**Background**

A warehouse operator stores 600 x 400 mm Euro totes in a dense rack and wants a four-way tote shuttle: a robot that runs along an aisle, crosses to other aisles, and puts totes on or takes them from the shelves on either side. A lift in the rack changes its level. The operator runs the fleet and pays for its repairs. About 300 shuttles a year are needed.

**Goals**

- Carry 35 kg, tote included; totes are 175 mm high.
- Run at 4 m/s with 2 m/s² along the aisle, and at 1.5 m/s or more across.
- Change direction within 1.5 s, and move a tote on or off within 2 s.
- Accept a stored tote standing up to 12 mm off line.
- Let a fitter change a wheel, or a unit of the tote-handling gear, with hand tools and without taking the frame apart.
- Works cost at most 14,000 euros.

**Constraints**

- Rails of both directions lie at one level. Running lines are 740 mm apart for the aisle and 1,122 mm for crossing. Outside them stand guiding edges 12 mm high, nominally 785 and 1,167 mm apart, notched 60 mm wide where wheels cross.
- A stored tote's near end stands 406 mm from the aisle's middle, its 600 mm side pointing into the shelf.
- Height with a tote aboard: at most 400 mm. Empty mass: at most 130 kg, for the lift.
- The rack charges at 48 V through two strips, 24 mm apart and 18 mm above the rails.
- Dry hall, 0 to 40 °C, cardboard dust.
- Stopping to IEC 60204-1, category 1. A locked fence keeps people out and sends a safe stop signal by radio.
- The maker has a general machine and sheet-metal shop with welding, coating and assembly, and suppliers for castings, mouldings, extrusions, gears, heat treatment and electronics.

# The design

**What the rack demands**

At the limits, 130 kg of shuttle and 35 kg of load make 165 kg.

- Aisle start: 165 x 2 = 330 N, or 25 N m at a wheel radius of 75 mm, plus about 2 N m of rolling drag.
- Dragging a tote: 35 x 9.81 x 0.35 = 120 N of friction and 35 x 2 = 70 N to accelerate it. I rate the handling for 200 N.
- Shelf reach: the tote's middle must move 406 + 300 = 706 mm.

**Turning a corner on rails**

1. **Two sets of four wheels, one lowered to cross.** Steered wheels lose. At the top of a 12 mm guiding edge a 150 mm wheel still reaches 41 mm from its middle, so a turned wheel fouls the edge, 22.5 mm from the running line, anywhere but in a notch. Each wheel would also need steering.

2. **A 50 mm stroke.** The cross wheels hang 35 mm above the rails. The last 15 mm lift the aisle wheels over the 12 mm edges.

3. **Cranks, not screw jacks.** Two camshafts carry four cranks of 25 mm throw, whose track rollers run in slotted plates on the lifting frame. Both ends of the half turn are dead centres, so the load has no lever on the motor; jacks would need four synchronised spindles. The wheels touch down at 113° and then lift about 1,400 N of body and load, so 1,400 N x 0.025 x sin 113° = 32 N m is needed. The drive is rated at 60. Four 16 mm rods guide the frame.

4. **One servo for each motion.** The cost aim decides this. One motor drives both near aisle wheels through a link shaft, one turns both camshafts through a belt, one drives two cross wheels and one moves both arms. Separate motors would add servos, drives and cables.

| Motion | Needed | Rated / peak | Drive |
|---|---|---|---|
| Aisle | 27 N m | 13 / 39 N m | 750 W, 3:1 gearbox, 2:1 belt |
| Cross, at 1 m/s² | 14 N m | 14 / 42 N m | 400 W, 12:1 |
| Wheel change | 32 N m | 60 / 80 N m | 400 W, 50:1, 2:1 gears |
| Arms, at the racks | about 530 N | 690 / 800 N | 400 W, 10:1, 2:1 belt |

The aisle motor exceeds its rating only while speeding up or braking, for two seconds each.

5. **One wheel module, eight times.** Two 6004 bearings sit in a turned housing, with a keyed aluminium core and a moulded TPU tread; only the axle differs, longer where it is driven. Guide rollers stand 3.5 mm proud of the hub discs, and eccentric pins set each one's gap by 0.5 mm either way.

**Reaching the shelf from a 760 mm body**

6. **Two-stage telescopic arms on both sides of the tote.** A single slide 754 mm long, moved 720 mm, would keep 34 mm of overlap. With two stages each moves 360 mm at work. At the buffers, at 365 mm, each rail keeps 317 mm inside its 610 mm plain-bearing block.

7. **Racks double the stroke.** A pinion drives the middle plate. An idler gear on that plate rolls between a fixed rack and a rack on the outer plate, which therefore moves twice as far. The price is twice the force: 200 N at the tote is 400 N at the drive racks, and I allow 530 N with the arms' own friction and mass. One shaft with two pinions keeps both arms in step.

8. **Fingers that swing 90°.** Upright, they lie flush with the outer plates. Level, they reach 72 mm behind the tote. The pull goes through a 10 mm pin in a bushed block and spares the small gearmotor.

9. **Leading a crooked tote.** The outer plates stand 15 mm from a centred tote, and their noses flare by another 4 mm. The acetal guides leave 4 mm of play and taper by 12 mm, so they catch a tote 16 mm off line.

**Light plates, few tools**

10. **Laser-cut 6061 plates of 8 and 10 mm form the frame.** Steel of equal thickness would weigh 2.9 times as much, against a 130 kg limit. Castings would need patterns for pieces made 300 to 600 times a year. Both bulkheads are one part, as are both end members.

11. **Sheet covers.** Each is a rolled steel skirt, 1.2 mm thick, with a bent lid welded on. Moulds for covers 760 mm wide would not suit the cost aim at this volume.

12. **A capacitor bank backed by a battery.** Braking from 4 m/s returns ½ x 165 x 4² = 1.3 kJ. That lifts 20 F from 48 to 49.4 V, below the bank's 54 V limit.

**Making**

- Frame and arm plates: laser, then router or mill for bores and dowel holes, then threads in a jig.
- Bearers, guides and small blocks: sawn bar, drilled or tapped.
- Wheel housings and the cross motor's bell housing: turned in one chucking, so that their bores are coaxial.
- Axles: 42CrMo4 at about 30 HRC as sold, so no hardening follows.
- Gears and racks: cut and hardened. Cam slots: milled, hardened and ground.
- Deck: 304 sheet, 1.5 mm, bent. Outer plates: 5052 sheet, 3 mm, bent.
- Treads: moulded on their cores.
- Bought: servos, gearboxes, belts, pulleys, bearings, slides, sensors, energy store and controls.

**Cables that follow the stroke**

Motor and encoder cables run in separate floor ducts. Each arm's flat cable turns round a sheave on the middle plate, so its length stays constant. It is 1 mm thick and bends at 12.5 mm; how many strokes it lasts is to be tested. A sheet guard keeps the other cables off the camshaft belt.

**Assembly and repair**

1. Join the bulkheads by the deck bearers, with the lift and arm drives; add the side plates.
2. Build the wheel modules and lift guides on the bench.
3. Fit the far end member, camshafts, belt guard, aisle drive, near end member and aisle wheels; phase the cranks.
4. Slide in the far carrier with the cross drive, then the near one. Bolt each carrier's bushes last, so that they stay in line with their rods.
5. Close the floor, with the bank, charge limiter and board on it; fit the tote guides and the battery tray.
6. Build the arms on the bench, shim their top racks, and dowel and bolt them on.
7. Fit battery, controls and harness, then the covers, and the deck last.

A cover comes off with four screws, the far one with three plugs as well. An arm then needs its plug pulled, seven screws and two dowels; for the near one the home switch must also be drawn back, because its nose stands in the fixed plate. A wheel comes off from outside, behind its hub disc. The deck lifts out for access to the motors and bank below.

**Check against the brief**

The model doesn't yet have the changes named below: it still drives only the near aisle wheels, has its odometer on a far wheel, lists unsealed wheel bearings and keeps the weaker arm drive.

- Payload: a deck bearer sees 44 MPa even with the whole tote on it, under half of the 95 or so that 6061-T6 bears in fatigue. The 1.5 mm deck spans 278 mm between bearer and side plate, and its sag is to be tested.
- Aisle, 4 m/s and 2 m/s²: speed met, at 3,060 of the motor's 3,600 rpm. Torque is 27 of 39 N m at peak; whether the motor gives it up to that speed, and stays cool over the operator's duty, must be worked out from its curves. Grip is missed: two driven wheels need a friction of 330 / 810 = 0.41, and more when weight shifts off them, so the rails must be clean and dry. Cardboard dust rules that out, so before release the far aisle wheels must be driven too, which lowers the need to 330 / 1,620 = 0.20, still to be tried on dusty rails. A second link shaft would run through the cross motor, so room for another kind of drive, its mass and its cost have to be worked out, and the odometer, now on a far wheel, needs one that rolls free.
- Cross speed: met, 3,000 / 12 = 250 rpm or 1.96 m/s, against 1.5.
- Direction change: 1 s at full speed; with ramps, to be tested.
- Tote transfer: missed. The arms go out and back, 2 x (0.72 + 0.5) s with ramps of 2 m/s², and the fingers swing for 0.3 s: 2.7 s against 2. To meet it, the arms need a stronger drive, twice as fast: 2 x √(0.72 / 3) = 0.98 s for the loaded stroke, with ramps of 3 m/s², leaves 0.72 s for the empty one, with ramps of 4 x 0.72 / 0.72² = 5.6 m/s². Only friction brakes the tote, with about 0.35 x 9.81 = 3.4 m/s², so it must be tried whether it slides on past its place. All this loads belt, racks and fingers more and costs money, so a question to the buyer comes first, and must be answered before release: would 2.7 s do?
- Tote 12 mm off line: the guides catch 16 mm, which leaves 4 mm for the shuttle's own stopping error; to be tested.
- Shelf position: met. The outer plate moves 720 mm and the finger has 14 mm of play, which gives exactly 706 mm, with 10 mm more before the buffers.
- Height: met, at most 365 of 400 mm, over the antenna dome while the body is lifted to cross.
- Mass: to be weighed. My own budget of 100 kg is missed and must be raised, within the lift's 130: an estimate by pieces comes to about 114 kg, which leaves 16 kg below the lift's limit for the drives still to be added.
- Rails and charging: the rollers span 785 and 1,167 mm, just the edges' distance, and their pins draw them in by 1 mm in all; the buyer must say whether the edges vary by more. The sprung shoes reach down to 16 mm above the rails, so they meet the strips, but how far 48 V, less the collector's diode drop, fills the 48 V battery has to be worked out.
- Stopping: 4 / 2 = 2 s, inside the 2.5 s before power is cut; to be tested on dusty rails, with the far wheels driven and braking too. The fence's radio signal triggers the same stop, as does its loss for 0.2 s.
- Dust and 0 to 40 °C: to be tested. The rolling bearings are sealed, except the wheels': the model still lists plain 6004, which would let the dust in, so they must become 6004-2RS before release. The outer rails have wipers, but the wheel arches and racks are open.
- Repairs: met by layout. A wheel needs seven screws undone, an arm the steps above, and no frame joint is opened.
- Cost: not costed; all pieces and work must first be priced against the 14,000 euros. Shared servos, repeated parts and laser-cut plates serve it.

Weak spots:

- The arm belt pulls 596 N at the rating (690 x 33 / 38.2), against an estimated 950 N. The aisle belt, of the same type and width, pulls 27 / 0.0446 = 606 N while speeding up and 875 N at the motor's peak. That is only 8% under the estimate, so the belt's maker must confirm the 950 N, or the belt must be wider.
- The floor is open under the cross motor, whose tail dips at rail joints; if the dust test goes badly, the opening needs a flexible cover.
- Each top rack must be shimmed by hand.
- The covers guard nobody from the wheels, so safety depends on the fence. A repair bench has none: there the key-locked main switch, which isolates battery and bank, must be off and its key in the fitter's pocket.

design.py (build123d, millimetres) builds the pieces and their assembly, and ends with product, the parts list, where each made piece names the folder of its shop programs. Its other words: bodies: what moves as one, the first standing still; joins: how the copies of a body hold; joints: a tree, each at 0 in the pose drawn; stops: copies that meet at the end of a range; loops: pins that close a linkage; couples: gears, screws, belts and cables; rolls: how it runs on the floor; cables: drawn only; order: each copy with the way it comes from, and how far; show: about six seconds of the product at work; along: threaded on before the wire is fixed; carries: the load of its use; yearly: how many are made in a year; spec: the ratings, loads, sizes and flows of such a product; drives: what moves each axis; tools: tool points with their payload. Part 1 of 5:

FILE: design.py
"""Four-way tote shuttle: aisle wheels, cross wheels on a cam-lifted frame, two telescopic arms with fingers.

x runs across the aisle, y along it, z up from the aisle rails. "Near" is the -y end.
"""

import math
from functools import cache

from build123d import *


X, Y, Z = Vector(1, 0, 0), Vector(0, 1, 0), Vector(0, 0, 1)
BOTH = (-1, 1)
STANDING = (Align.CENTER, Align.CENTER, Align.MIN)
HANGING = (Align.CENTER, Align.CENTER, Align.MAX)
UNDERSIDE = Plane(origin=(0, 0, 0), x_dir=-X, z_dir=-Z)
LEAD_IN = 0.5
FIT = 0.02  # play of a located fit, off the shaft

# Metric coarse threads, clearance holes (ISO 273) and countersinks (ISO 10642)
PITCH = {3: 0.5, 4: 0.7, 5: 0.8, 6: 1.0, 8: 1.25, 12: 1.0}  # M12 is fine, for the sensors
CLEAR = {3: 3.4, 4: 4.5, 5: 5.5, 6: 6.6, 8: 9.0}
SINK = {3: 6.72, 4: 8.96, 5: 11.2, 8: 17.92}
LARGE_WASHER = (4.3, 12, 1)  # ISO 7093, M4: bore, outside, thickness
DRILL_POINT = 118
# Parallel keys, DIN 6885: shaft -> key width, depth in the shaft, depth in the hub
KEYS = {14: (5, 3.0, 2.3), 15: (5, 3.0, 2.3), 19: (6, 3.5, 2.8), 20: (6, 3.5, 2.8)}
KEY_L, CRANK_KEY_L = 20, 14
DOWEL_D, DOWEL_L = 4, 16  # ISO 2338 m6, in reamed holes
DOWEL_SLOT_W, DOWEL_SLOT_L = DOWEL_D + FIT, 6  # the second pin of a pair stands in a slot: it holds across, and is free by 1 either way along

# Covers
HALF_W, HALF_L, HEIGHT = 380, 570, 330
BAY_Y = 264  # where the housings begin
CREASE_Y, NOSE_Z = 420, 240  # the slope runs from the crease down to the nose
SLOPE = math.atan2(HEIGHT - NOSE_Z, HALF_L - CREASE_Y)
CORNER_R, COVER_T, LID_BEND_R, WELD_GAP = 60, 1.2, 2, 0.15
HEM_Z, NOTCH_Z = 42, 55
NOTCH_MID, NOTCH_END = 115, 340  # the lower edge steps up over the rollers
ARCH_R, ARCH_RISE = 82, 4
LEG_Y = 240  # the flank reaches back under the arms
FRONT_POST_D, SIDE_POST_D = 14, 10
FRONT_POST, SIDE_POST = (130, 50), (251, 60)
LUG_X, LUG_W, LUG_T, LUG_LEGS = 250, 30, 2, (20, 15)  # under the lid, behind the bulkhead
PANEL_HOLE = 22.5  # IEC 60947 control devices
DOME_AT, SWITCH_AT, STOP_AT = (4, 48), (-68, 58), (120, 140)  # across, and down the far slope
DOME_D, DOME_H = 54, 47

# The track: aisle and cross rails lie at one level, each with an upstand 12 high outside the wheels, notched 60 wide where the other set's wheels cross.
# The guide rollers in use run 6 to 18 above the rail. What crosses an upstand clears it: aisle wheels at 15, collector at 16, floor and its screws at 20

# Frame
BASE_Z, FLOOR_T = 25, 2
DECK_Z, DECK_T, SKIRT_Z, SKIRT_Y = 160, 1.5, 55, 238
DECK_Y, DECK_GAP = 211, 1  # at the mouths; between them its edge follows the guides
RAMP_L, RAMP_DROP = 30, 8  # at both mouths, for a shelf that stands low
UNDER_DECK = DECK_Z - DECK_T
SIDE_X, SIDE_T, SIDE_Y, WALL_Z = 338, 8, 458, 205
BULK_T, END_Y, END_T = 8, 440, 10
BULK_OUT, END_OUT, SIDE_OUT = BAY_Y + BULK_T, END_Y + END_T, SIDE_X + SIDE_T
BULK_TAB, END_TAB, TAB_PLAY = (60, 95), (85, 120), 0.2
BULK_SCREW_Z, END_SCREW_Z = (42, 106, 143), (48, 145, 188)
WINDOW_R = 8
BEARER_X, BEARER_W, BEARER_H = 55, 10, 25
BEARER_Z = UNDER_DECK - BEARER_H / 2
DECK_SCREW_X, DECK_SCREW_Y = (BEARER_X, SIDE_X + SIDE_T / 2), (197, 206)  # outside the tote's foot
FLOOR_SCREW_Y, FLOOR_SCREW_X = (-320, -110, 110, 320), (-60, 60)
GUIDE_L, GUIDE_T, GUIDE_H, GUIDE_Y = 716, 25, 25, 204  # black tote guides: they centre the tote within 4
GUIDE_EASE_L, GUIDE_EASE = 68, 12
GUIDE_Z, GUIDE_SCREW_Y = UNDER_DECK + GUIDE_H / 2, 219.5

# Wheel module, along its axle from the face that it is bolted to
WHEEL_D, WHEEL_W, WHEEL_IN = 150, 30, 9
WHEEL_OUT = WHEEL_IN + WHEEL_W
DISC_D, DISC_T, DISC_BEVEL, DISC_PCD, DISC_SCREWS = 144, 4, 3, 116, 6
CORE_D, RIM_BORE, HUB_D, HUB_L, WEB_T = 136, 126, 38, 25, 6
RIM_GROOVE_W, RIM_GROOVE, RIM_GROOVE_Z = 4, 1.5, (5, 21)  # they key the tread
AXLE_D, BEARING_D, BEARING_W, RING_D = 20, 42, 12, 27  # ball bearing 6004
FLANGE_D, FLANGE_T, FLANGE_PCD = 78, 7, 68
HOUSING_D, HOUSING_IN, HOUSING_BORE, SEAT_PLAY = 52, -34, 37, 0.1
SPACER_D, SPACER_BORE, SPACER_L = 26, 20.25, FLANGE_T - HOUSING_IN - 2 * BEARING_W
COLLAR_D = 26
CLIP_D, CLIP_T, CLIP_GROOVE = 19, 1.2, 1.3  # circlip DIN 471
IDLER_IN, DRIVE_IN, AXLE_OUT = -44, -92, WHEEL_IN + HUB_L - 0.5
WHEEL_KEY_AT, PULLEY_KEY_AT, COUPLING_KEY_AT = 21, -49, -80
WASHER_D, WASHER_T, WASHER_ROOM = 28, 4.9, 29

# Guide rollers: they stand 3.5 proud of the hub discs, whose screws are sunk, and run on the rails' upstands
ROLLER_D, ROLLER_W, ROLLER_EDGE, ROLLER_BORE, ROLLER_RING_L = 45, 12, 2, 10, 14
ROLLER_X, ROLLER_Z, ROLLER_REACH = (-316, -86, 86, 316), 54, 24  # z: the underside of their brackets
SIDE_ROLLER_Y, SIDE_ROLLER_Z = 290, 19  # for aisle travel, close beside the wheels
PIN_HEAD_D, PIN_HEAD_T, PIN_FLATS, PIN_OFFSET = 16, 2, 14, 0.5  # eccentric
BRACKET_L, BRACKET_W, BRACKET_H, BRACKET_PITCH, BRACKET_SCREW_Z = 30, 25, 20, 14, 14

# Each endless belt is hung on a flanged pulley, and its other pulley is plain and slides into it.
# Toothed belts HTD 5M: teeth and belt width of each pulley
BELT_PITCH, BELT_LINE, BELT_T, PULLEY_RIM = 5, 0.57, 1.7, 2.5
AISLE_PULLEYS, SYNC_PULLEY, CROSS_PULLEY, ARM_PULLEYS = (56, 28), 48, 30, (48, 24)
AISLE_BELT_W, SYNC_BELT_W, CROSS_BELT_W, ARM_BELT_W = 25, 20, 15, 25  # the arm belt bears 950 N: it pulls 460 with a full tote, 690 at the drive's limit
BELT_CLAMP = (56, 14, 24)
# Two-bolt flange bearing units with a centring spigot: bore -> length, bolt span, width, height, bolt
UNITS = {15: (67, 53, 42, 18, 6), 20: (90, 71, 55, 23, 8)}
UNIT_FOOT, UNIT_COLLAR, UNIT_HOLES, SPIGOTS, SPIGOT_L = 8, 6, {6: 7, 8: 10}, {15: 28, 20: 36}, 3
# Servo faces: square -> pilot, bolt circle, bolt, shaft, shaft length
FACES = {60: (50, 70, 5, 14, 35), 80: (70, 90, 6, 19, 40)}
# Gearmotors: square, ratio, and the lengths of gearbox, stator, brake and encoder
SERVOS = {"Aisle": (80, 3, 95, 95, 38, 24), "Cross": (60, 12, 90, 80, 34, 24), "Lift": (60, 50, 90, 80, 34, 24), "Arm": (60, 10, 76, 80, 34, 24)}
PLUG_H, PLUG_X = 14, 11

# Aisle travel
AXLE_Y, AXLE_Z = 380, WHEEL_D / 2
COUPLING_L, COUPLING_GAPS = 66, (0.5, 14)  # between the shafts' ends: a rigid coupling left, an Oldham coupling right
LINK_ENDS = tuple(s * (SIDE_OUT + DRIVE_IN - gap) for s, gap in zip(BOTH, COUPLING_GAPS))
AISLE_PLATE_X, AISLE_PLATE_T, AISLE_BELT_X = 160, 10, 187
AISLE_CENTRES, TENSION_SLOT = 143.3, 4  # for a 500 belt
AISLE_MOTOR_Z = AXLE_Z + AISLE_CENTRES
AISLE_PLATE_SCREW_Z = (45, 172)

# Cross travel, drawn raised
CROSS_X, CROSS_Z = 220, 110
CARRIER_OUT, CARRIER_T, CARRIER_X, CARRIER_Z = 537, 10, 335, (52, 182)
CARRIER_HORN = ((110, CARRIER_Z[1]), (68, 240))  # up to the upper bushes
CARRIER_IN, CARRIER_MID = CARRIER_OUT - CARRIER_T, CARRIER_OUT - CARRIER_T / 2
SHAFT_D, SHAFT_X, SHAFT_Z, TIE_D = 15, 100, 145, 16  # cross shaft right, tie rod left
CROSS_BELT_Y = CARRIER_OUT + PULLEY_KEY_AT
CROSS_CENTRES = math.hypot(CROSS_X - SHAFT_X, SHAFT_Z - CROSS_Z)  # 125, for a 400 belt
CROSS_SLOT, SPIDER_GAP = 5, 16  # the cross shaft's bearings slide in slots, to tension the belts
CROSS_MOTOR_Y = CARRIER_OUT + DRIVE_IN - SPIDER_GAP - FACES[60][4]
CRADLE_L, CRADLE_D, CRADLE_FLANGE_D, CRADLE_T = CARRIER_IN - CROSS_MOTOR_Y, 59, 82, 8
CRADLE_WINDOW_W, CRADLE_WINDOW_X, CRADLE_KEY_HOLE, CRADLE_CLAMP_HOLE = 22, 4, 7, 12
CRADLE_TURN = math.degrees(math.atan2(SHAFT_Z - CROSS_Z, CROSS_X - SHAFT_X))  # of its screws against the belt
CROSS_WAY = (76, 157)  # width and top of the cross motor's way through the frame
FLOOR_WAY_Y = (160, 400)  # the floor is open under the cross motor, whose tail dips at rail joints

# Wheel change
THROW = 25
STROKE = 2 * THROW
CAM_X, CAM_Z = 285, 120
CRANK_T, CRANK_R, CRANK_END_R = 12, 19, 10
TRACK_D, TRACK_W, TRACK_PLAY, CAM_RUN = 19, 11, 0.1, THROW + 2  # track roller KR19
STUD_D, STUD_L, STUD_THREAD_L = 8, 20, 10  # its stud, in a reamed hole with a nut behind
CAM_PLATE_L, CAM_PLATE_T, CAM_PLATE_Z, CAM_SCREW = 66, 12, (-20, 32), (18, 22)
CAM_HALF = CARRIER_IN - CAM_PLATE_T - 1
LIFT_MODULE, LIFT_TEETH, LIFT_FACE, LIFT_HUB_L, LIFT_ANGLE = 2, (48, 24), 16, 9, -48.75
LIFT_CENTRES = LIFT_MODULE * sum(LIFT_TEETH) / 2
LIFT_WAY = Vector(math.cos(math.radians(LIFT_ANGLE)), 0, math.sin(math.radians(LIFT_ANGLE)))
LIFT_MOTOR = (-CAM_X + LIFT_CENTRES * LIFT_WAY.X, CAM_Z + LIFT_CENTRES * LIFT_WAY.Z)
LIFT_GEAR_Y = BULK_OUT + 4
SYNC_Y = LIFT_GEAR_Y + LIFT_FACE + LIFT_HUB_L + SYNC_BELT_W / 2 + PULLEY_RIM
# A guard stands 7.5 from the path of the camshaft belt's clamp; the cables come down behind it, in a lane along the near bulkhead
GUARD_X, GUARD_Z, GUARD_T, GUARD_CORNER, STANDOFF_D, STANDOFF_L = (-213, 79), (68, 172), 2, 20, 7.1, 22
GUARD_SCREWS = [(-58, 112), *((x, z) for x in (-202, 68) for z in (105, 160))]
LANE_Y = -BULK_OUT - (STANDOFF_L - GUARD_T) / 2
ROD_D, ROD_X, ROD_L, ROD_SEAT_L, ROD_STOP_D = 16, 40, 222, 12, 12
BUSH_W, BUSH_L, BUSH_H, BUSH_AXIS, BUSH_HOLES = 50, 44, 38.5, 19, (36, 34)  # linear bush unit SC16UU
BUSH_Z = (114, 214)  # two on each rod take the wheels' overhang as a couple: 160 N each, of 1180 allowed
ROD_Y = CARRIER_IN - BUSH_AXIS
HOLDER_L, HOLDER_T, HOLDER_NOSE, HOLDER_SCREW_X, HOLDER_DOWEL_X = 110, 15, 15, (-30, 30), (-45, 45)
ROD_Z = BASE_Z + HOLDER_T - ROD_SEAT_L
HOLDER_Z = (BASE_Z + HOLDER_T / 2, ROD_Z + ROD_L + 1 - ROD_SEAT_L + HOLDER_T / 2)
END_HORN = ((85, WALL_Z), (HOLDER_L / 2, HOLDER_Z[1] + HOLDER_T / 2 + 2))
# At mid height, far from the holders: one sees a lower bush in the last 5 of the way up, the other an upper bush in the last 5 of the way down
LIFT_SWITCHES = ((-ROD_X, BUSH_Z[0] + BUSH_L / 2 - 5), (ROD_X, BUSH_Z[1] - BUSH_L / 2 - STROKE + 5))
PRESSURE_ANGLE, BACKLASH, RACK_BACKLASH = 20, 0.1, 0.3

# Arms, in the far arm's place; the near arm is the same, turned round
ARM_L, TRAVEL = 754, 365  # to the buffers, where 12 of each rack are left
WORK_STROKE = TRAVEL - 5  # the outer plate goes twice as far, and leaves a tote 26 clear of the covers
OUTER_Y, OUTER_T, OUTER_Z, STRIP_Y = 215, 3, 188, 261
FLARE_X, FLARE_ANGLE, FLARE_TOP, FLARE_RELIEF, STRIP_NOSE_Y = 356, 12, 314, 4, 223  # the noses lead past a tote that stands 19 aside
GAP, MIDDLE_T, FIXED_T = 16, 8, 6
MIDDLE_Y = OUTER_Y + OUTER_T + GAP
FIXED_Y = MIDDLE_Y + MIDDLE_T + GAP
MIDDLE_Z, FIXED_Z = (178, 265), (180, 314)
FIXED_SCREWS = [(0, 305), *((s * x, z) for s in BOTH for x, z in ((110, 305), (345, 305), (355, 190)))]  # above and beside the battery and the controls
FIXED_DOWELS, RACK_DOWEL_X = [(s * 360, 270) for s in BOTH], (-237, 237)  # they set the depth of the pinions' mesh
RAIL_W, RAIL_H, RAIL_SEAT, RAIL_SCREW_X = 15, 10, 5.5, (-340, -220, -60, 60, 220, 340)  # size 15 miniature rail
BLOCK_L, BLOCK_W, BLOCK_H, BLOCK_HOLES = 610, 32, 12, (20, 25)  # one long block a rail: 317 of it stay engaged at full stroke
BLOCK_SCREW_X, LEAD_X, LEAD_GROOVE = (-262, -60, 60, 262), 150, (5, 3.5)  # the fingers' leads cross its back in grooves
INNER_RAIL_Z, OUTER_RAIL_Z = 215, 248
RAIL_DOWEL_X, BLOCK_DOWEL_X, BLOCK_DOWEL_OFF = (-280, 280), (-230, 230), 12  # rails and blocks are dowelled, so that their screws' play stays out of the meshes
WIPER, WIPER_AT, WIPER_DROP, WIPER_THREAD = (16, 22, 6.2), (338, 256), 5, 4.5  # screwed on beside each finger's slit, a felt pad presses 0.2 on the outer rail
ARM_MODULE, PINION_TEETH, IDLER_TEETH = 1.5, 44, 18
PINION_R, IDLER_R = ARM_MODULE * PINION_TEETH / 2, ARM_MODULE * IDLER_TEETH / 2
PINION_FACE, PINION_HUB_L, PINION_Y = 10, 12, 253
RACK_W, RACK_H, RACK_HOLE, RACK_SLOT_DEPTH = 10, 12, 4.3, 9
RACK_LINE = RACK_H - ARM_MODULE  # pitch line, from the back
RACK_SCREW_X, STRIP_SCREW_Y = (-316, -158, 0, 158, 316), 249
RACK_SPACER_T, RACK_SPACER_H = FIXED_Y - STRIP_SCREW_Y - RACK_W / 2, 8  # brings the fixed rack into line with the idler and the top rack
# A shim at each of the top rack's screws takes up the bend's scatter of 0.8 either way: made up to 0.3 to 1.8, for a backlash of 0.3 to 0.5
SHIM_L, SHIM_T, TOP_RACK_THREAD = 24, 1, 5
ARM_SHAFT_Z, ARM_BELT_Y, ARM_CENTRES = 146, 306, 80.2  # for a 345 belt
ARM_MOTOR_Z = ARM_SHAFT_Z - ARM_CENTRES
ARM_SHAFT_Y = (-BULK_OUT - UNITS[SHAFT_D][3], ARM_BELT_Y + ARM_BELT_W / 2 + PULLEY_RIM)
ARM_PLATE_L, ARM_PLATE_W, ARM_PLATE_T, ARM_PLATE_SLOTS = 108, 72, 15, (86, 40)
ARM_PLATE_WEB, ARM_PLATE_CHANNEL = 6, 62  # the gearbox stands in a channel, so that its shaft reaches into the pulley
DRIVE_RACK_Z = ARM_SHAFT_Z + PINION_R + RACK_LINE
IDLER_Z = HEIGHT - OUTER_T - RACK_LINE - IDLER_R
FIXED_RACK_Z = IDLER_Z - IDLER_R - RACK_LINE
IDLER_W, IDLER_PIN_D, IDLER_PIN_L, IDLER_HEAD_D, IDLER_HEAD_T = 12, 10, 12.4, 14, 2.6
IDLER_PILOT_D, IDLER_BORE, SHEAVE_PIN_D = 8, 14, 8  # the bore takes a needle bearing HK1012, whose cup is 0.04 tight
SHEAVE_X, SHEAVE_D, SHEAVE_R, SHEAVE_GROOVE = -354, 28, 12.5, 10
SHEAVE_BORE, SHEAVE_RECESS = SHEAVE_PIN_D + 0.15, (15, 2)  # the pin's head is sunk, and passes under the fixed rack
SHEAVE_PIN_L = IDLER_PIN_L - SHEAVE_RECESS[1]
FLAT_CABLE_T, ARM_CABLE_D = 1, 5.5  # 8 x 0.14 mm2: flat, 9 wide and on edge where it moves, at a radius of 12.5 thicknesses; round in the frame
SHEAVE_ROOT = 2 * SHEAVE_R - FLAT_CABLE_T - 0.2
KEEPER_X, KEEPER_SEAT = SHEAVE_X - (SHEAVE_D + DOWEL_D + FLAT_CABLE_T) / 2, 6  # half the cable's thickness off the sheave's rims
ARM_CABLE_Z = MIDDLE_Z[1] + IDLER_PIN_L / 2
STOP_BLOCK, STOP_HOLES, BUFFER_D, BUFFER_L, BUFFER_STUD, BUFFER_UP = (34, 12, 15), (14, 27), 12, 13, 6, 8
STOP_Z, DOG_X = {-1: 239, 1: 254}, 66  # each way has its own height, so that the other way's dog passes
STOP_X = TRAVEL - DOG_X + BUFFER_L
SPLITTER, SPLITTER_AT, SPLITTER_PITCH = (16, 12, 32), (76, 274), 8  # the flat cable's moving end hangs on a leaf spring
LEAF_T, LEAF_W, LEAF_FOOT, LEAF_SCREWS, LEAF_PRELOAD = 0.8, 8, 22, (9, 17), 6  # 6 degrees give 8 N and 5 of take-up
LEAF_Y = MIDDLE_Y + MIDDLE_T / 2 - SHEAVE_R
ANCHOR, ANCHOR_AT, ANCHOR_PITCH, ANCHOR_HOLE = (34, 16, 12), (47, 270), 26, 15.5  # its fixed end
# The anchor's M12 push-pull socket, IEC 61076-2-012, ends flush with the fixed plate; the plug comes through the bulkhead, and stands 32 proud of it
M12_BODY_D, M12_BORE, M12_INSERT_D, M12_DEPTH, M12_BARB, M12_BARB_AT = 15, 11, 8.2, 9, 0.4, 6
M12_GRIP_L, M12_PLUG_L, M12_WAY = 30, 40, 24

# Fingers
FINGER_X, FINGER_Y, FINGER_Z, FINGER_T, FINGER_L = 314, 225.5, 211, 6, 98
FINGER_HUB_R, FINGER_EDGES = 7.5, (3.5, FINGER_Y - OUTER_Y)  # the blade's edges, from the pivot toward the bay: upright, it is flush with the plate
SLIT_W, SLIT_Z = 9, (FINGER_Z - FINGER_EDGES[1], 314)  # level, the blade rests on the slit's end
FINGER_STOP, FINGER_STOP_SEAT = (10.5, DOWEL_D / 2 - FINGER_EDGES[0]), 8  # upright, it rests on a pin
PIVOT_L, PIVOT_W, PIVOT_T, PIVOT_HOLES, PIVOT_SCREW_X = 30, 40, 15, (15, 30), 298
# An M6 nut, class 8, at 10 N m draws the finger on its pin's shoulder with 8.5 kN; a jam's 16 N m needs 7.4 kN to keep the joint shut
FINGER_PIN_D, SHOULDER_D, SHOULDER_L, FINGER_PLAY, FINGER_TAIL_L = 10, 14, 4, 0.2, 12
FINGER_TANG_D, FINGER_TANG_FLATS, FINGER_TANG_L, FINGER_STUD_D, FINGER_STUD_END = 8, 6.5, 5.5, 6, 15
FINGER_WASHER, E_CLIP, E_CLIP_GROOVE = (6.4, 12, 1.6), (7, 14, 0.9), 0.95  # ISO 7089 and DIN 6799: bore, outside, thickness
FINGER_BUSH_D, FINGER_BUSH_RIM, FINGER_SHAFT_D, FINGER_SEAT_L = 12, 1, 4, 9
PIVOT_X, E_CLIP_AT = FINGER_X - SHOULDER_L - PIVOT_L / 2, -SHOULDER_L - PIVOT_L - FINGER_BUSH_RIM  # the clip's place counts from the shoulder
FINGER_PIN_END = E_CLIP_AT - FINGER_TAIL_L
FINGER_SET_SCREW_AT = FINGER_PIN_END + FINGER_SEAT_L / 2
FINGER_MOTOR_X, FINGER_MOTOR_L, FINGER_MOTOR_SCREWS = FINGER_X + FINGER_PIN_END - 2, 62, (-10, -50)

# Energy store, controls and sensors
BATTERY, BATTERY_X, TRAY_Z, TRAY_L, TRAY_T, TRAY_LIP = (170, 148, 122), -220, 176, 226, 2, 26
TRAY_SCREW_X, TRAY_SCREW_Z = (-80, 80), 192
STRAP_W, STRAP_T, STRAP_HOLE_X, PAD_T, PAD_GAP = 30, 1.5, 102, 3, 2
BANK, BANK_HOLES, BANK_AT = (120, 244, 72), (100, 232), (-195, 132)
BATTERY_SOCKET, SOCKET_AT, TERMINAL_BLOCK = (36, 20, 14), (60, 62), (88, 22, 14)
TERMINAL_Y = 92.5
LIMITER, LIMITER_HOLES, LIMITER_AT, LIMITER_BLOCK = (70, 130, 50), (50, 110), (-163, -160), (44, 12, 20)
DUCT_W, DUCT_H, DUCT_L, DUCT_SCREW_Y = 40, 40, 500, (-200, 200)
DIN_Z, DIN_L, DIN_W, DIN_H, DIN_SCREW_X = 240, 680, 35, 7.5, (-220, -35, 220)  # top-hat rail, EN 60715
END_CLAMP, END_CLAMP_X = (6, 44, 20), (-330, -118, -80, 7, 67.75, 265)
# Devices on the rail: place along it, width, height, depth
DEVICES = {"Contactor": ((-305,), 44, 80, 88), "Breaker": ((-260,), 36, 86, 70), "Servo drive": ((-218, -178, -138, -60), 34, 100, 95), "Precharge relay": ((-99,), 30, 100, 85),
           "Converter": ((-16,), 40, 90, 95), "Stop relay": ((82,), 22.5, 100, 95), "Controller": ((157,), 110, 100, 85), "Radio": ((247,), 30, 100, 80)}
DEVICE_Y, ROW_Y, TERMINAL_H, FRONT_H = BULK_OUT + DIN_H, (300, 318, 336, 354), 6, 4  # rows of plugs above and below, one in front
RESISTOR, RESISTOR_AT, BLEED_AT, RESISTOR_PITCH = (40, 130, 20), (-270, 356), (-305, -60), 118
SENSOR_PITCH, SENSOR_HOLE, SENSOR_WINDOW, STUB_L = 32, 12, (22, 9), 6
# Range sensors: along the aisle they look under the cover's notch at the next shuttle's end member, across it through the deck's skirt at its skirt.
# Each stands off centre, so that no two face each other.
RANGE_SENSOR, END_RANGE_AT, SIDE_RANGE_AT, SKIRT_WINDOW = (44, 16, 26), (20, 49), (100, 100), (32, 18, 4)
RANGE_TARGET = (25, 16, 1)  # covers the spare plug hole of an end member, where the next shuttle's beam lands
# Mark sensors stand on the floor and read the rack's code plates through it: place, and whether they lie along y
MARK_SENSOR, MARK_SENSORS, MARK_WINDOW = (44, 32, 16), (((318, -160), True), ((-140, 415), False)), 22
# Shelf sensors, under the far arm's ends: they look sideways, turned toward the place that the arms will enter
SHELF_SENSOR, SHELF_AT, SHELF_PITCH, SHELF_HOLE, SHELF_ANGLE = (28, 16, 20), (361, 168), 20, 7, 25
# Gap sensors, under the near arm's ends: each beam crosses a mouth at the height of the tote's foot band, 378 to 392 from the middle; a stored tote stands at 406
GAP_SENSOR, GAP_AT, GAP_PITCH, GAP_LENS_X, GAP_LENS_D, GAP_ANGLE = (34, 10, 10), (361, 174), 10, 15, 3, 2
COLLECTOR, COLLECTOR_AT, COLLECTOR_PITCH = (50, 110, 16), (-305, 150), 90
SHOE, SHOE_PITCH = (14, 70, 9), 24  # they reach through the floor, to strips 18 high at the charging place
MAGNET_D, MAGNET_L = 30, 6
MAGNET_SCREW_AT = IDLER_IN + MAGNET_L / 2
BEAM_X, BEAM_Z, BEAM_HOLE = (-322, -158, 158, 322), GUIDE_Z, 8
TOTE_BEAMS = (BEAM_X[0], BEAM_X[1], BEAM_X[3])  # the outer ones see a tote stick out, the middle one sees it aboard
# Ways for cables in a bulkhead: width, height and corner radius, and their middles
CABLE_WAY, POWER_WAY, MOTOR_WAY = (48, 40, 4), (57, 110, 8), (66, 81, 4)
CABLE_WAY_Z, POWER_WAY_AT, MOTOR_WAY_AT = 52, (-163.5, 95), (0, ARM_MOTOR_Z + 7.5)
STRIP_T, STRIP_LIP = 1.5, 3
BOARD, BOARD_T, BOARD_R, BOARD_AT, BOARD_HOLES, BOARD_STAND = (100, 160), 1.6, 3, (0, -70), (90, 150), 10
# Plugs on the board's edges: place along the edge, and the way each one faces
BOARD_PLUGS = {"far arm": (50, X), "supply": (10, X), "stop": (-10, X), "right range": (-30, X), "right mark": (-50, X), "left range": (43, -X), "near arm": (-20, -Y), "near range": (8, -Y), "home": (26, -Y)}
TOTE, TOTE_BAND, TOTE_WALL, TOTE_RECESS = (600, 400, 175), 36, 2.5, (440, 290)
LIFT_NOSE, HOME_NOSE, BEAM_NOSE = ROD_Y + BUSH_AXIS - BUSH_H - 2 - END_Y, BULK_T + FIXED_T - 0.5, BULK_T + 2


# Features


def place(point, z_dir=Z, x_dir=None):
    """A piece's origin at the point, with its z and x axes turned as given."""
    return Plane(origin=point, x_dir=x_dir or (Y if abs(z_dir.X) > 0.9 else X), z_dir=z_dir).location


def grid(spans, centre=(0, 0)):
    return [(centre[0] + i * spans[0] / 2, centre[1] + j * spans[1] / 2) for i in BOTH for j in BOTH]


def ring(pcd, count, start=0, centre=(0, 0)):
    turns = [math.radians(start + k * 360 / count) for k in range(count)]
    return [(centre[0] + pcd / 2 * math.cos(t), centre[1] + pcd / 2 * math.sin(t)) for t in turns]


def pair(span, centre=(0, 0), upright=False):
    return ring(span, 2, 90 * upright, centre)


def mirrored(half):
    """An outline from its right half."""
    return [*half, *((-x, y) for x, y in reversed(half))]


def outline(points, plane=Plane.XY, radius=0):
    with BuildSketch(plane) as sketch:
        Polygon(*points, align=None)
        if sketch.face().normal_at().Z < 0:
            Polygon(*reversed(points), align=None, mode=Mode.REPLACE)
        if radius:
            fillet(sketch.vertices(), radius)
    return sketch.sketch


def turned(profile):
    """Revolves a profile of (radius, z) about the z axis."""
    revolve(outline(profile, Plane.XZ), Axis.Z)


def folded(path, thickness, radius, plane):
    """The section of a bent sheet whose middle runs along the path."""
    with BuildSketch(plane) as sketch:
        with BuildLine():
            FilletPolyline(*path, radius=radius + thickness / 2)
        trace(line_width=thickness)
    return sketch.sketch


def drill(d, points, plane=Plane.XY):
    with Locations(*(plane.location * Pos(*p) for p in points)):
        Hole(d / 2)


def sink(size, points, plane):
    """Clearance holes, countersunk from the plane."""
    with Locations(*(plane.location * Pos(*p) for p in points)):
        CounterSinkHole(CLEAR[size] / 2, SINK[size] / 2, counter_sink_angle=90)


def lead_in(d, points, plane):
    """Chamfers the mouths of bores in the plane."""
    with Locations(*(plane.location * Pos(*p) for p in points)):
        Cone(d / 2 - LEAD_IN, d / 2 + LEAD_IN, 2 * LEAD_IN, align=HANGING, mode=Mode.SUBTRACT)


def pilot_bores(d, points, thickness):
    """Centring bores through a plate, with a lead-in on both faces."""
    drill(d, points)
    lead_in(d, points, Plane.XY.offset(thickness))
    lead_in(d, [(-x, y) for x, y in points], UNDERSIDE)


def pilot_depth(size, depth):
    return depth + round(2 * PITCH[size] + 0.2, 1)


def tap_drill(size):
    return round(size - PITCH[size], 2)


@cache
def blind_thread(size, depth):
    core, deep = tap_drill(size) / 2, pilot_depth(size, depth)
    with BuildPart() as hole:
        turned([(0, 0), (size / 2, 0), (size / 2, -depth), (core, -depth), (core, -deep), (0, -deep - core / math.tan(math.radians(DRILL_POINT / 2)))])
    return hole.part


def tap(size, depth, points, out):
    """Blind tapped holes in a face that looks along out."""
    hole = blind_thread(size, depth)
    with Locations(*(place(p, out) for p in points)):
        add(hole, mode=Mode.SUBTRACT)


def bore(d, depth, point, out):
    """A plain or tapped hole that runs from the point into another hole."""
    with Locations(place(point, out)):
        Cylinder(d / 2, depth, align=HANGING, mode=Mode.SUBTRACT)


def dowel_seats(depth, points, out):
    """Blind reamed holes, a little deeper than the pin goes."""
    for point in points:
        bore(DOWEL_D, depth + 1, point, out)


def hole_and_slot(points, depth, plane=Plane.XY):
    """For a pair of dowels in a line along x: a reamed hole takes the first, and a slot, so deep from the plane, the second."""
    drill(DOWEL_D, points[:1], plane)
    with BuildSketch(plane) as slot:
        with Locations(points[1]):
            SlotOverall(DOWEL_SLOT_L, DOWEL_SLOT_W)
    extrude(slot.sketch, amount=depth, mode=Mode.SUBTRACT)


def window(x0, x1, y0, y1, radius=WINDOW_R):
    """In a sketch: an opening with round corners."""
    with Locations(((x0 + x1) / 2, (y0 + y1) / 2)):
        RectangleRounded(abs(x1 - x0), abs(y1 - y0), radius, mode=Mode.SUBTRACT)


def opening(size, at):
    """In a sketch: an opening of width, height and corner radius."""
    with Locations(at):
        RectangleRounded(*size, mode=Mode.SUBTRACT)


def slots(d, length, points, upright=True):
    """In a sketch: slots."""
    with Locations(*points):
        SlotCenterToCenter(length, d, rotation=90 * upright, mode=Mode.SUBTRACT)


def keyseats(shaft, length, places):
    """Closed keyseats on the +x side of a shaft along z."""
    width, depth, _ = KEYS[shaft]
    with BuildSketch(Plane.YZ.offset(shaft / 2 - depth)) as seats:
        with Locations(*((0, z) for z in places)):
            SlotOverall(length, width, rotation=90)
    extrude(seats.sketch, amount=depth + 1, mode=Mode.SUBTRACT)


def keyway(shaft, z0, z1):
    """The keyway on the +x side of a hub's bore."""
    width, _, depth = KEYS[shaft]
    with Locations((0, 0, z0)):
        Box(shaft / 2 + depth, width, z1 - z0, align=(Align.MIN, Align.CENTER, Align.MIN), mode=Mode.SUBTRACT)


def key_top(shaft):
    width, depth, _ = KEYS[shaft]
    return shaft / 2 - depth + width


def gear_outline(module, teeth):
    """Involute teeth, one of them on +x."""
    alpha, pitch = math.radians(PRESSURE_ANGLE), module * teeth / 2
    base, tip, root = pitch * math.cos(alpha), pitch + module, pitch - 1.25 * module
    involute = lambda angle: math.tan(angle) - angle
    half = lambda r: (math.pi * module / 2 - BACKLASH) / (2 * pitch) + involute(alpha) - involute(math.acos(min(base / r, 1)))
    polar = lambda r, angle: (r * math.cos(angle), r * math.sin(angle))
    start, step = max(base, root), 2 * math.pi / teeth
    radii = [start + (tip - start) * (k / 4) ** 1.5 for k in range(5)]
    with BuildSketch() as sketch:
        with BuildLine():
            for at in (k * step for k in range(teeth)):
                for side in BOTH:
                    Spline(*(polar(r, at + side * half(r)) for r in radii))
                    if root < base:
                        Line(polar(root, at + side * half(base)), polar(base, at + side * half(base)))
                ThreePointArc(polar(tip, at - half(tip)), polar(tip, at), polar(tip, at + half(tip)))
                ThreePointArc(polar(root, at + half(start)), polar(root, at + step / 2), polar(root, at + step - half(start)))
        make_face()
    return sketch.sketch


def two_circles(r0, r1, centres, plane=Plane.XY):
    """The outline round a circle at the origin and another on +x."""
    cos = (r0 - r1) / centres
    sin = math.sqrt(1 - cos * cos)
    with BuildSketch(plane) as sketch:
        with BuildLine():
            for side in BOTH:
                Line((r0 * cos, side * r0 * sin), (centres + r1 * cos, side * r1 * sin))
            ThreePointArc((r0 * cos, r0 * sin), (-r0, 0), (r0 * cos, -r0 * sin))
            ThreePointArc((centres + r1 * cos, r1 * sin), (centres + r1, 0), (centres + r1 * cos, -r1 * sin))
        make_face()
    return sketch.sketch


def face_bolts(square, centre=(0, 0)):
    return ring(FACES[square][1], 4, 45, centre)


def block_holes(z):
    return [p for x in BLOCK_SCREW_X for p in grid(BLOCK_HOLES, (x, z))]


# Covers, drawn at the far end
# The cut edges of skirts, lids, deck and outer plates are brushed round to 0.3 in the flat, before they are bent


def make_cover_skirt():
    """One strip, rolled round both corners; the lid is welded on its upper edge."""
    x, y, under = HALF_W - COVER_T / 2, HALF_L - COVER_T / 2, HEIGHT - COVER_T - WELD_GAP
    crease = CREASE_Y - COVER_T * math.tan(SLOPE / 2)
    with BuildPart(mode=Mode.PRIVATE) as middle:
        extrude(outline([(LEG_Y, HEM_Z), (y, HEM_Z), (y, under - (y - crease) * math.tan(SLOPE)), (crease, under), (BAY_Y, under), (BAY_Y, UNDER_DECK), (LEG_Y, UNDER_DECK)], Plane.YZ), amount=x, both=True)
        with BuildSketch():
            RectangleRounded(2 * x, 2 * y, CORNER_R - COVER_T / 2)
        extrude(amount=HEIGHT, mode=Mode.INTERSECT)
    walls = [f for f in middle.faces() if abs(f.normal_at().Z) < 1e-6 and f.normal_at().Y > -0.5]
    with BuildPart() as skirt:
        for wall in walls:
            thicken(wall, COVER_T / 2, both=True)
        with BuildSketch(Plane.XZ.offset(-HALF_L)):
            with Locations(*((s * CROSS_X, 0) for s in BOTH)):
                SlotCenterToCenter(2 * (CROSS_Z + ARCH_RISE), 2 * ARCH_R, rotation=90)
            Rectangle(2 * NOTCH_MID, 2 * NOTCH_Z)
            with Locations(*((s * FRONT_POST[0], FRONT_POST[1]) for s in BOTH)):
                Circle(CLEAR[4] / 2)
        extrude(amount=CORNER_R / 2, both=True, mode=Mode.SUBTRACT)
        for s in BOTH:  # the outer notches end square to the corner
            middle = Vector(s * (HALF_W - CORNER_R), HALF_L - CORNER_R)
            way = Vector(s * NOTCH_END - middle.X, math.sqrt(CORNER_R**2 - (NOTCH_END - abs(middle.X)) ** 2))
            extrude(outline([(s * CROSS_X, middle.Y), middle, middle + 2 * way, (s * CROSS_X, HALF_L + CORNER_R)]), amount=NOTCH_Z, mode=Mode.SUBTRACT)
        with BuildSketch(Plane.YZ):
            with Locations((AXLE_Y, 0)):
                SlotCenterToCenter(2 * AXLE_Z, 2 * ARCH_R, rotation=90)
            with Locations(SIDE_POST):
                Circle(CLEAR[4] / 2)
        extrude(amount=HALF_W + 1, both=True, mode=Mode.SUBTRACT)
    return skirt.part


SLOPE_PLANE = Plane(origin=(0, CREASE_Y, HEIGHT), x_dir=X, z_dir=(0, math.sin(SLOPE), math.cos(SLOPE)))


def make_lid(holes=()):
    """The flat top and the slope, whose corners follow the skirt's."""
    run, half = (HALF_L - CREASE_Y) / math.cos(SLOPE), COVER_T / 2
    crease = (CREASE_Y - half * math.tan(SLOPE / 2), HEIGHT - half)
    nose = (HALF_L - half * math.sin(SLOPE), NOSE_Z - half * math.cos(SLOPE))
    corner = CORNER_R / math.cos(SLOPE)
    with BuildPart() as lid:
        extrude(folded([(BAY_Y, HEIGHT - half), crease, nose], COVER_T, LID_BEND_R, Plane.YZ), amount=HALF_W, both=True)
        with BuildSketch(SLOPE_PLANE):
            with Locations(*((s * HALF_W, run) for s in BOTH)):
                Rectangle(2 * CORNER_R, 2 * corner)
            with Locations(*((s * (HALF_W - CORNER_R), run - corner) for s in BOTH)):
                Ellipse(CORNER_R, corner, mode=Mode.SUBTRACT)
        extrude(amount=2 * COVER_T, both=True, mode=Mode.SUBTRACT)
        if holes:
            drill(PANEL_HOLE, holes, SLOPE_PLANE)
    return lid.part


def make_near_lid():
    return make_lid()


def make_far_lid():
    return make_lid((DOME_AT, SWITCH_AT, STOP_AT))


def make_cover_lug():
    """Welded under the lid, it hooks behind the bulkhead and keeps the lid's edge 3 from the arm."""
    half, (along, down) = LUG_T / 2, LUG_LEGS
    with BuildPart() as lug:
        extrude(folded([(along, -half), (half, -half), (half, -down)], LUG_T, LUG_T, Plane.YZ), amount=LUG_W / 2, both=True)
    return lug.part


FRONT_POST_L, SIDE_POST_L = HALF_L - COVER_T - END_OUT, HALF_W - COVER_T - SIDE_OUT


def make_post(d, length, root):
    with BuildPart() as post:
        Cylinder(d / 2, length, align=STANDING)
        chamfer(post.edges().filter_by(GeomType.CIRCLE), LEAD_IN)
        tap(root, 2.5 * root, [(0, 0, 0)], -Z)
        tap(4, 10, [(0, 0, length)], Z)
    return post.part


def make_front_post():
    return make_post(FRONT_POST_D, FRONT_POST_L, 6)


def make_side_post():
    return make_post(SIDE_POST_D, SIDE_POST_L, 4)


# Frame: plates lie flat, their y is the height above the rails


def make_side_plate():
    with BuildPart() as plate:
        with BuildSketch():
            Polygon(*mirrored([(SIDE_Y, BASE_Z), (SIDE_Y, END_TAB[0]), (END_Y, END_TAB[0]), (END_Y, END_TAB[1]), (SIDE_Y, END_TAB[1]),
                               (SIDE_Y, WALL_Z), (BULK_OUT, WALL_Z), (BULK_OUT, UNDER_DECK)]), align=None)
            with Locations(*((s * (BAY_Y + BULK_T / 2), sum(BULK_TAB) / 2) for s in BOTH)):
                Rectangle(BULK_T + TAB_PLAY, BULK_TAB[1] - BULK_TAB[0], mode=Mode.SUBTRACT)
            window(-75, 75, 55, 130)
            for s, start in zip(BOTH, (92, SIDE_RANGE_AT[0] + 25)):
                window(s * start, s * 235, 55, 130)
                window(s * 300, s * 425, 130, 185)
        extrude(amount=SIDE_T)
        for s in BOTH:
            drill(HOUSING_D, [(s * AXLE_Y, AXLE_Z)])
            lead_in(HOUSING_D, [(s * AXLE_Y, AXLE_Z)], Plane.XY.offset(SIDE_T))
            drill(CLEAR[5], ring(FLANGE_PCD, 4, 45, (s * AXLE_Y, AXLE_Z)))
            drill(CLEAR[5], [(s * (END_Y + END_T / 2), z) for z in END_SCREW_Z] + pair(BRACKET_PITCH, (s * SIDE_ROLLER_Y, SIDE_ROLLER_Z + BRACKET_SCREW_Z)))
            drill(CLEAR[4], [(s * (BAY_Y + BULK_T / 2), z) for z in BULK_SCREW_Z] + [(s * SIDE_POST[0], SIDE_POST[1])])
        drill(CLEAR[3], pair(SENSOR_PITCH, SIDE_RANGE_AT))
        drill(SENSOR_HOLE, [SIDE_RANGE_AT])
        tap(4, 12, [(y, BASE_Z, SIDE_T / 2) for y in FLOOR_SCREW_Y], -Y)
        tap(4, 12, [(s * y, UNDER_DECK, SIDE_T / 2) for s in BOTH for y in (DECK_SCREW_Y[1], GUIDE_SCREW_Y)], Y)
    return plate.part


def tab(heights):
    low, high = heights[0] + TAB_PLAY / 2, heights[1] - TAB_PLAY / 2
    return [(SIDE_X, low), (SIDE_OUT - 1, low), (SIDE_OUT - 1, high), (SIDE_X, high)]


def lifting_ways():
    """In a sketch: room for the cross shaft, tie rod and cross motor to sink by the stroke."""
    slots(TIE_D + 8, STROKE, [(s * SHAFT_X, SHAFT_Z - THROW) for s in BOTH])
    window(CROSS_X - CROSS_WAY[0] / 2, CROSS_X + CROSS_WAY[0] / 2, 0, CROSS_WAY[1])


HOME_AT = (DOG_X, STOP_Z[1])
SHELF_PLACES = pair(2 * SHELF_AT[0], (0, SHELF_AT[1]))
SHELF_SCREWS = [p for at in SHELF_PLACES for p in pair(SHELF_PITCH, at)]
GAP_PLACES = pair(2 * GAP_AT[0], (0, GAP_AT[1]))
GAP_SCREWS = [p for at in GAP_PLACES for p in pair(GAP_PITCH, at)]


def make_bulkhead():
    """Wall between bay and housing; both ends share it."""
    with BuildPart() as plate:
        with BuildSketch():
            Polygon(*mirrored([(SIDE_X, BASE_Z), *tab(BULK_TAB), (SIDE_X, UNDER_DECK), (HALF_W - 2, UNDER_DECK), (HALF_W - 2, HEIGHT - COVER_T)]), align=None)
            lifting_ways()
            opening(MOTOR_WAY, MOTOR_WAY_AT)
            opening(POWER_WAY, POWER_WAY_AT)
            window(135, 172, 60, 150)
            for s in BOTH:
                opening(CABLE_WAY, (s * SHAFT_X, CABLE_WAY_Z))
                window(s * 85, s * 202, 204, 274)
                window(s * 238, s * 325, 204, 274)
        extrude(amount=BULK_T)
        pilot_bores(FACES[60][0], [LIFT_MOTOR], BULK_T)
        pilot_bores(SPIGOTS[AXLE_D], pair(2 * CAM_X, (0, CAM_Z)), BULK_T)  # with the motor's pilot, it sets the lift gears' centres
        pilot_bores(SPIGOTS[SHAFT_D], [(0, ARM_SHAFT_Z)], BULK_T)
        drill(CLEAR[5], face_bolts(60, LIFT_MOTOR) + FIXED_SCREWS + pair(2 * BEARER_X, (0, BEARER_Z)) + [(AISLE_PLATE_X + AISLE_PLATE_T / 2, z) for z in AISLE_PLATE_SCREW_Z])
        hole_and_slot(FIXED_DOWELS, BULK_T)
        drill(CLEAR[3], SHELF_SCREWS + GAP_SCREWS)
        drill(CLEAR[4], GUARD_SCREWS)
        drill(M12_WAY, pair(2 * ANCHOR_AT[0], (0, ANCHOR_AT[1])))
        drill(SHELF_HOLE, SHELF_PLACES)
        drill(8, [p for s in BOTH for p in pair(UNITS[AXLE_D][1], (s * CAM_X, CAM_Z), upright=s > 0)])
        drill(6, pair(UNITS[SHAFT_D][1], (0, ARM_SHAFT_Z)))
        drill(5, grid(ARM_PLATE_SLOTS, (0, ARM_MOTOR_Z)) + [(x, DIN_Z) for x in DIN_SCREW_X] + [(BATTERY_X + x, TRAY_SCREW_Z) for x in TRAY_SCREW_X])
        drill(12, [HOME_AT, *((x, BEAM_Z) for x in TOTE_BEAMS)])
        for s in BOTH:
            tap(4, 14, [(s * SIDE_X, z, BULK_T / 2) for z in BULK_SCREW_Z], s * X)
        tap(4, 12, [(x, BASE_Z, BULK_T / 2) for x in FLOOR_SCREW_X], -Y)
    return plate.part

def make_end_member():
    """Carries the camshafts' end bearings and the guide rods."""
    with BuildPart() as plate:
        with BuildSketch():
            Polygon(*mirrored([(SIDE_X, BASE_Z), *tab(END_TAB), (SIDE_X, WALL_Z), *END_HORN]), align=None)
            lifting_ways()
            window(-70, 70, 68, 110)
            window(-22, 22, 122, 226)
            window(-252, -145, 45, 172)
            window(128, 172, 70, 158)
        extrude(amount=END_T)
        pilot_bores(SPIGOTS[AXLE_D], pair(2 * CAM_X, (0, CAM_Z)), END_T)
        for z in HOLDER_Z:
            hole_and_slot([(x, z) for x in HOLDER_DOWEL_X], END_T)
        for at in pair(2 * END_RANGE_AT[0], (0, END_RANGE_AT[1])):
            drill(CLEAR[3], pair(SENSOR_PITCH, at))
            drill(SENSOR_HOLE - 1, [at])
        drill(8, [p for s in BOTH for p in pair(UNITS[AXLE_D][1], (s * CAM_X, CAM_Z), upright=True)])
        drill(CLEAR[6], [(x, z) for x in HOLDER_SCREW_X for z in HOLDER_Z] + pair(2 * FRONT_POST[0], (0, FRONT_POST[1])))
        drill(CLEAR[5], [(AISLE_PLATE_X + AISLE_PLATE_T / 2, z) for z in AISLE_PLATE_SCREW_Z])
        drill(5, [(BATTERY_X + x, TRAY_SCREW_Z) for x in TRAY_SCREW_X])
        drill(12, LIFT_SWITCHES)
        for s in BOTH:
            tap(5, 14, [(s * SIDE_X, z, END_T / 2) for z in END_SCREW_Z], s * X)
    return plate.part


FLOOR_SCREWS = [(s * (SIDE_X + SIDE_T / 2), y) for s in BOTH for y in FLOOR_SCREW_Y] + [(x, s * (BAY_Y + BULK_T / 2)) for s in BOTH for x in FLOOR_SCREW_X]
MARK_SCREWS = [p for at, along_y in MARK_SENSORS for p in pair(SENSOR_PITCH, at, along_y)]
STORE_SCREWS = grid(BANK_HOLES, BANK_AT) + grid(LIMITER_HOLES, LIMITER_AT)
DUCT_SCREWS = [(s * SHAFT_X, y) for s in BOTH for y in DUCT_SCREW_Y]
RESISTOR_SCREWS = [p for at in (RESISTOR_AT, BLEED_AT) for p in pair(RESISTOR_PITCH, at, upright=True)]
COLLECTOR_SCREWS = pair(COLLECTOR_PITCH, COLLECTOR_AT, upright=True)
CLINCH_HOLE = 5.4


def make_floor():
    with BuildPart() as floor:
        with BuildSketch():
            RectangleRounded(2 * (SIDE_OUT + 2), 2 * END_OUT, 5)
            with Locations(*grid((2 * (SIDE_OUT + ROLLER_REACH), 2 * SIDE_ROLLER_Y))):
                Circle(ROLLER_D / 2 + 6, mode=Mode.SUBTRACT)
            opening((SHOE_PITCH + SHOE[0] + 6, SHOE[1] + 6, 3), COLLECTOR_AT)
            window(CROSS_X - CROSS_WAY[0] / 2, CROSS_X + CROSS_WAY[0] / 2, *FLOOR_WAY_Y)
        extrude(amount=FLOOR_T)
        drill(CLEAR[4], FLOOR_SCREWS + STORE_SCREWS + COLLECTOR_SCREWS + RESISTOR_SCREWS)
        drill(CLEAR[3], MARK_SCREWS + grid(BOARD_HOLES, BOARD_AT))
        drill(CLINCH_HOLE, DUCT_SCREWS)
        drill(MARK_WINDOW, [at for at, _ in MARK_SENSORS])
    return floor.part


SUPPORT_X = [s * x for s in BOTH for x in DECK_SCREW_X]
DECK_SCREWS = [p for x, y in zip(DECK_SCREW_X, DECK_SCREW_Y) for p in grid((2 * x, 2 * y))]


def make_deck():
    """The tote comes up a ramp at either mouth and slides on it; it lifts out between the arms, with its two skirts."""
    x, z = HALF_W - DECK_T / 2, DECK_Z - DECK_T / 2
    waist_x, waist_y = GUIDE_L / 2 - GUIDE_EASE_L, GUIDE_Y - DECK_GAP
    mouth_x = waist_x + (DECK_Y - waist_y) * GUIDE_EASE_L / GUIDE_EASE
    with BuildPart() as deck:
        extrude(folded(mirrored([(x, SKIRT_Z), (x, z - RAMP_DROP), (x - RAMP_L, z)]), DECK_T, DECK_T, Plane.XZ), amount=SKIRT_Y, both=True)
        for s in BOTH:
            edge = mirrored([(waist_x, s * waist_y), (mouth_x, s * DECK_Y), (HALF_W + 1, s * DECK_Y), (HALF_W + 1, s * SKIRT_Y)])
            extrude(outline(edge, Plane.XY.offset(DECK_Z)), amount=-RAMP_DROP - 4 * DECK_T, mode=Mode.SUBTRACT)
            with BuildSketch(Plane.YZ.offset(s * x)):
                with Locations((s * SIDE_RANGE_AT[0], SIDE_RANGE_AT[1])):
                    RectangleRounded(*SKIRT_WINDOW)
            extrude(amount=DECK_T, both=True, mode=Mode.SUBTRACT)
        drill(CLEAR[4], DECK_SCREWS)
    return deck.part


def make_deck_bearer():
    with BuildPart() as bearer:
        Box(BEARER_W, 2 * BAY_Y, BEARER_H)
        for s in BOTH:
            tap(5, 14, [(0, s * BAY_Y, 0)], s * Y)
        tap(4, 12, [(0, s * y, BEARER_H / 2) for s in BOTH for y in (DECK_SCREW_Y[0], GUIDE_SCREW_Y)], Z)
    return bearer.part


def make_tote_guide():
    """Its ends taper, to lead the tote in; wide screw holes let it grow with the warmth."""
    end = GUIDE_L / 2
    with BuildPart() as guide:
        extrude(outline(mirrored([(end, 0), (end, GUIDE_T - GUIDE_EASE), (end - GUIDE_EASE_L, GUIDE_T)]), Plane.XZ), amount=GUIDE_H / 2, both=True)
        drill(CLEAR[5], [(x, GUIDE_Y + GUIDE_T - GUIDE_SCREW_Y) for x in SUPPORT_X], Plane.XZ)
        drill(BEAM_HOLE, [(x, 0) for x in BEAM_X])
    return guide.part


# Wheel module


def make_wheel_housing():
    """Both bearing seats are H7: the outer rings stand still and slide in, and a little play between the shoulders keeps them free of preload."""
    c, seat, body, flange = LEAD_IN, BEARING_D / 2, (HOUSING_D - 2 * FIT) / 2, FLANGE_D / 2
    inner, outer = HOUSING_IN + BEARING_W + SEAT_PLAY, FLANGE_T - BEARING_W
    with BuildPart() as housing:
        turned([(seat + c, HOUSING_IN), (body - 2 * c, HOUSING_IN), (body, HOUSING_IN + 2 * c), (body, 0), (flange, 0), (flange, FLANGE_T - c), (flange - c, FLANGE_T),
                (seat + c, FLANGE_T), (seat, FLANGE_T - c), (seat, outer), (HOUSING_BORE / 2, outer), (HOUSING_BORE / 2, inner), (seat, inner), (seat, HOUSING_IN + c)])
        drill(5, ring(FLANGE_PCD, 4))
    return housing.part


def make_bearing_spacer():
    """Between the inner rings: the second bearing is pressed home against it, not against the balls."""
    with BuildPart() as spacer:
        Cylinder(SPACER_D / 2, SPACER_L, align=STANDING)
        drill(SPACER_BORE, [(0, 0)])
    return spacer.part


def make_axle(end, keys):
    """A collar between wheel and outer bearing, a circlip behind the inner one; k5 under the bearings."""
    c, seat, journal = LEAD_IN, (AXLE_D - FIT) / 2, (AXLE_D + FIT / 2) / 2
    groove = HOUSING_IN - CLIP_GROOVE
    with BuildPart() as axle:
        turned([(0, end), (seat - c, end), (seat, end + c), (seat, groove), (CLIP_D / 2, groove), (CLIP_D / 2, HOUSING_IN), (journal, HOUSING_IN), (journal, FLANGE_T),
                (COLLAR_D / 2, FLANGE_T), (COLLAR_D / 2, WHEEL_IN), (seat, WHEEL_IN), (seat, AXLE_OUT - c), (seat - c, AXLE_OUT), (0, AXLE_OUT)])
        keyseats(AXLE_D, KEY_L, keys)
        tap(8, 17, [(0, 0, AXLE_OUT)], Z)
    return axle.part


def make_idler_axle():
    return make_axle(IDLER_IN, [WHEEL_KEY_AT])


def make_drive_axle():
    return make_axle(DRIVE_IN, [WHEEL_KEY_AT, PULLEY_KEY_AT, COUPLING_KEY_AT])


def rim_profile():
    """The face that core and tread share, from the inner side to the outer."""
    r, root = CORE_D / 2, CORE_D / 2 - RIM_GROOVE
    return [(r, 0), *(p for z in RIM_GROOVE_Z for p in ((r, z), (root, z), (root, z + RIM_GROOVE_W), (r, z + RIM_GROOVE_W))), (r, WHEEL_W)]


def make_wheel_core():
    """Open to the inside; the hub disc lies on its web. Its rim is grooved, knurled and primed for the tread."""
    c, r, web = LEAD_IN, AXLE_D / 2, WHEEL_W - WEB_T
    with BuildPart() as core:
        turned([(r + c, 0), (HUB_D / 2, 0), (HUB_D / 2, web), (RIM_BORE / 2, web), (RIM_BORE / 2, 0), *rim_profile(),
                (WASHER_ROOM / 2, WHEEL_W), (WASHER_ROOM / 2, HUB_L), (r, HUB_L), (r, c)])
        keyway(AXLE_D, 0, HUB_L)
        drill(3, ring(DISC_PCD, DISC_SCREWS))
    return core.part


TREAD_CROWN, TREAD_EDGE = 0.3, 1.5


def make_tread():
    """Polyurethane, 95 Shore A, bonded to the core and keyed in its grooves; its slight crown is the draft."""
    r, edge = WHEEL_D / 2, WHEEL_D / 2 - TREAD_CROWN
    with BuildPart() as tread:
        turned([(edge, 0), (r, WHEEL_W / 2), (edge, WHEEL_W), *reversed(rim_profile())])
        fillet([e for e in tread.edges().filter_by(GeomType.CIRCLE) if abs(e.radius - edge) < 0.01], TREAD_EDGE)
    return tread.part


def make_end_washer():
    with BuildPart() as washer:
        Cylinder(WASHER_D / 2, WASHER_T, align=STANDING)
        sink(8, [(0, 0)], Plane.XY.offset(WASHER_T))
    return washer.part


def make_hub_disc():
    with BuildPart() as disc:
        Cylinder(DISC_D / 2, DISC_T, align=STANDING)
        chamfer(disc.edges().sort_by(Axis.Z)[-1], DISC_BEVEL)
        sink(3, ring(DISC_PCD, DISC_SCREWS), Plane.XY.offset(DISC_T))
    return disc.part


def make_roller_pin():
    """Its thread is off centre: turned by its flats, it sets the roller's gap."""
    r, length = (ROLLER_BORE - FIT) / 2, ROLLER_RING_L - 0.3
    with BuildPart() as pin:
        turned([(0, -PIN_HEAD_T), (PIN_HEAD_D / 2, -PIN_HEAD_T), (PIN_HEAD_D / 2, 0), (r, 0), (r, length - 0.3), (r - 0.3, length), (0, length)])
        Box(PIN_FLATS, 2 * PIN_HEAD_D, 3 * length, mode=Mode.INTERSECT)
        tap(5, 11, [(PIN_OFFSET, 0, length)], Z)
    return pin.part


def make_roller_bracket():
    with BuildPart() as bracket:
        Box(BRACKET_L, BRACKET_W, BRACKET_H, align=(Align.MIN, Align.CENTER, Align.MIN))
        drill(CLEAR[5], [(ROLLER_REACH, 0)])
        tap(5, 14, [(0, s * BRACKET_PITCH / 2, BRACKET_SCREW_Z) for s in BOTH], -X)
    return bracket.part


# Shafts: ground bar, h6, along z


def make_shaft(d, z0, z1, keys=(), short_keys=()):
    with BuildPart() as shaft:
        with Locations((0, 0, z0)):
            Cylinder(d / 2, z1 - z0, align=STANDING)
        chamfer(shaft.edges().filter_by(GeomType.CIRCLE), LEAD_IN)
        if keys:
            keyseats(d, KEY_L, keys)
        if short_keys:
            keyseats(d, CRANK_KEY_L, short_keys)
    return shaft.part


LINK_KEYS = (LINK_ENDS[0] + 12, AISLE_BELT_X, LINK_ENDS[1] - 12)
CROSS_KEYS = (-CROSS_BELT_Y, CROSS_BELT_Y)
PINION_KEY_Y = PINION_Y - (PINION_FACE + PINION_HUB_L) / 2
ARM_KEYS = (-PINION_KEY_Y, PINION_KEY_Y, ARM_BELT_Y)
CAM_KEYS = (-SYNC_Y, -LIFT_GEAR_Y - (LIFT_FACE + LIFT_HUB_L) / 2 - 1)
CRANK_KEYS = tuple(s * (CAM_HALF - CRANK_KEY_L / 2 - 1.5) for s in BOTH)
CROSS_HALF = CARRIER_IN - 5  # with its bearing unit off, a new belt passes the shaft's end
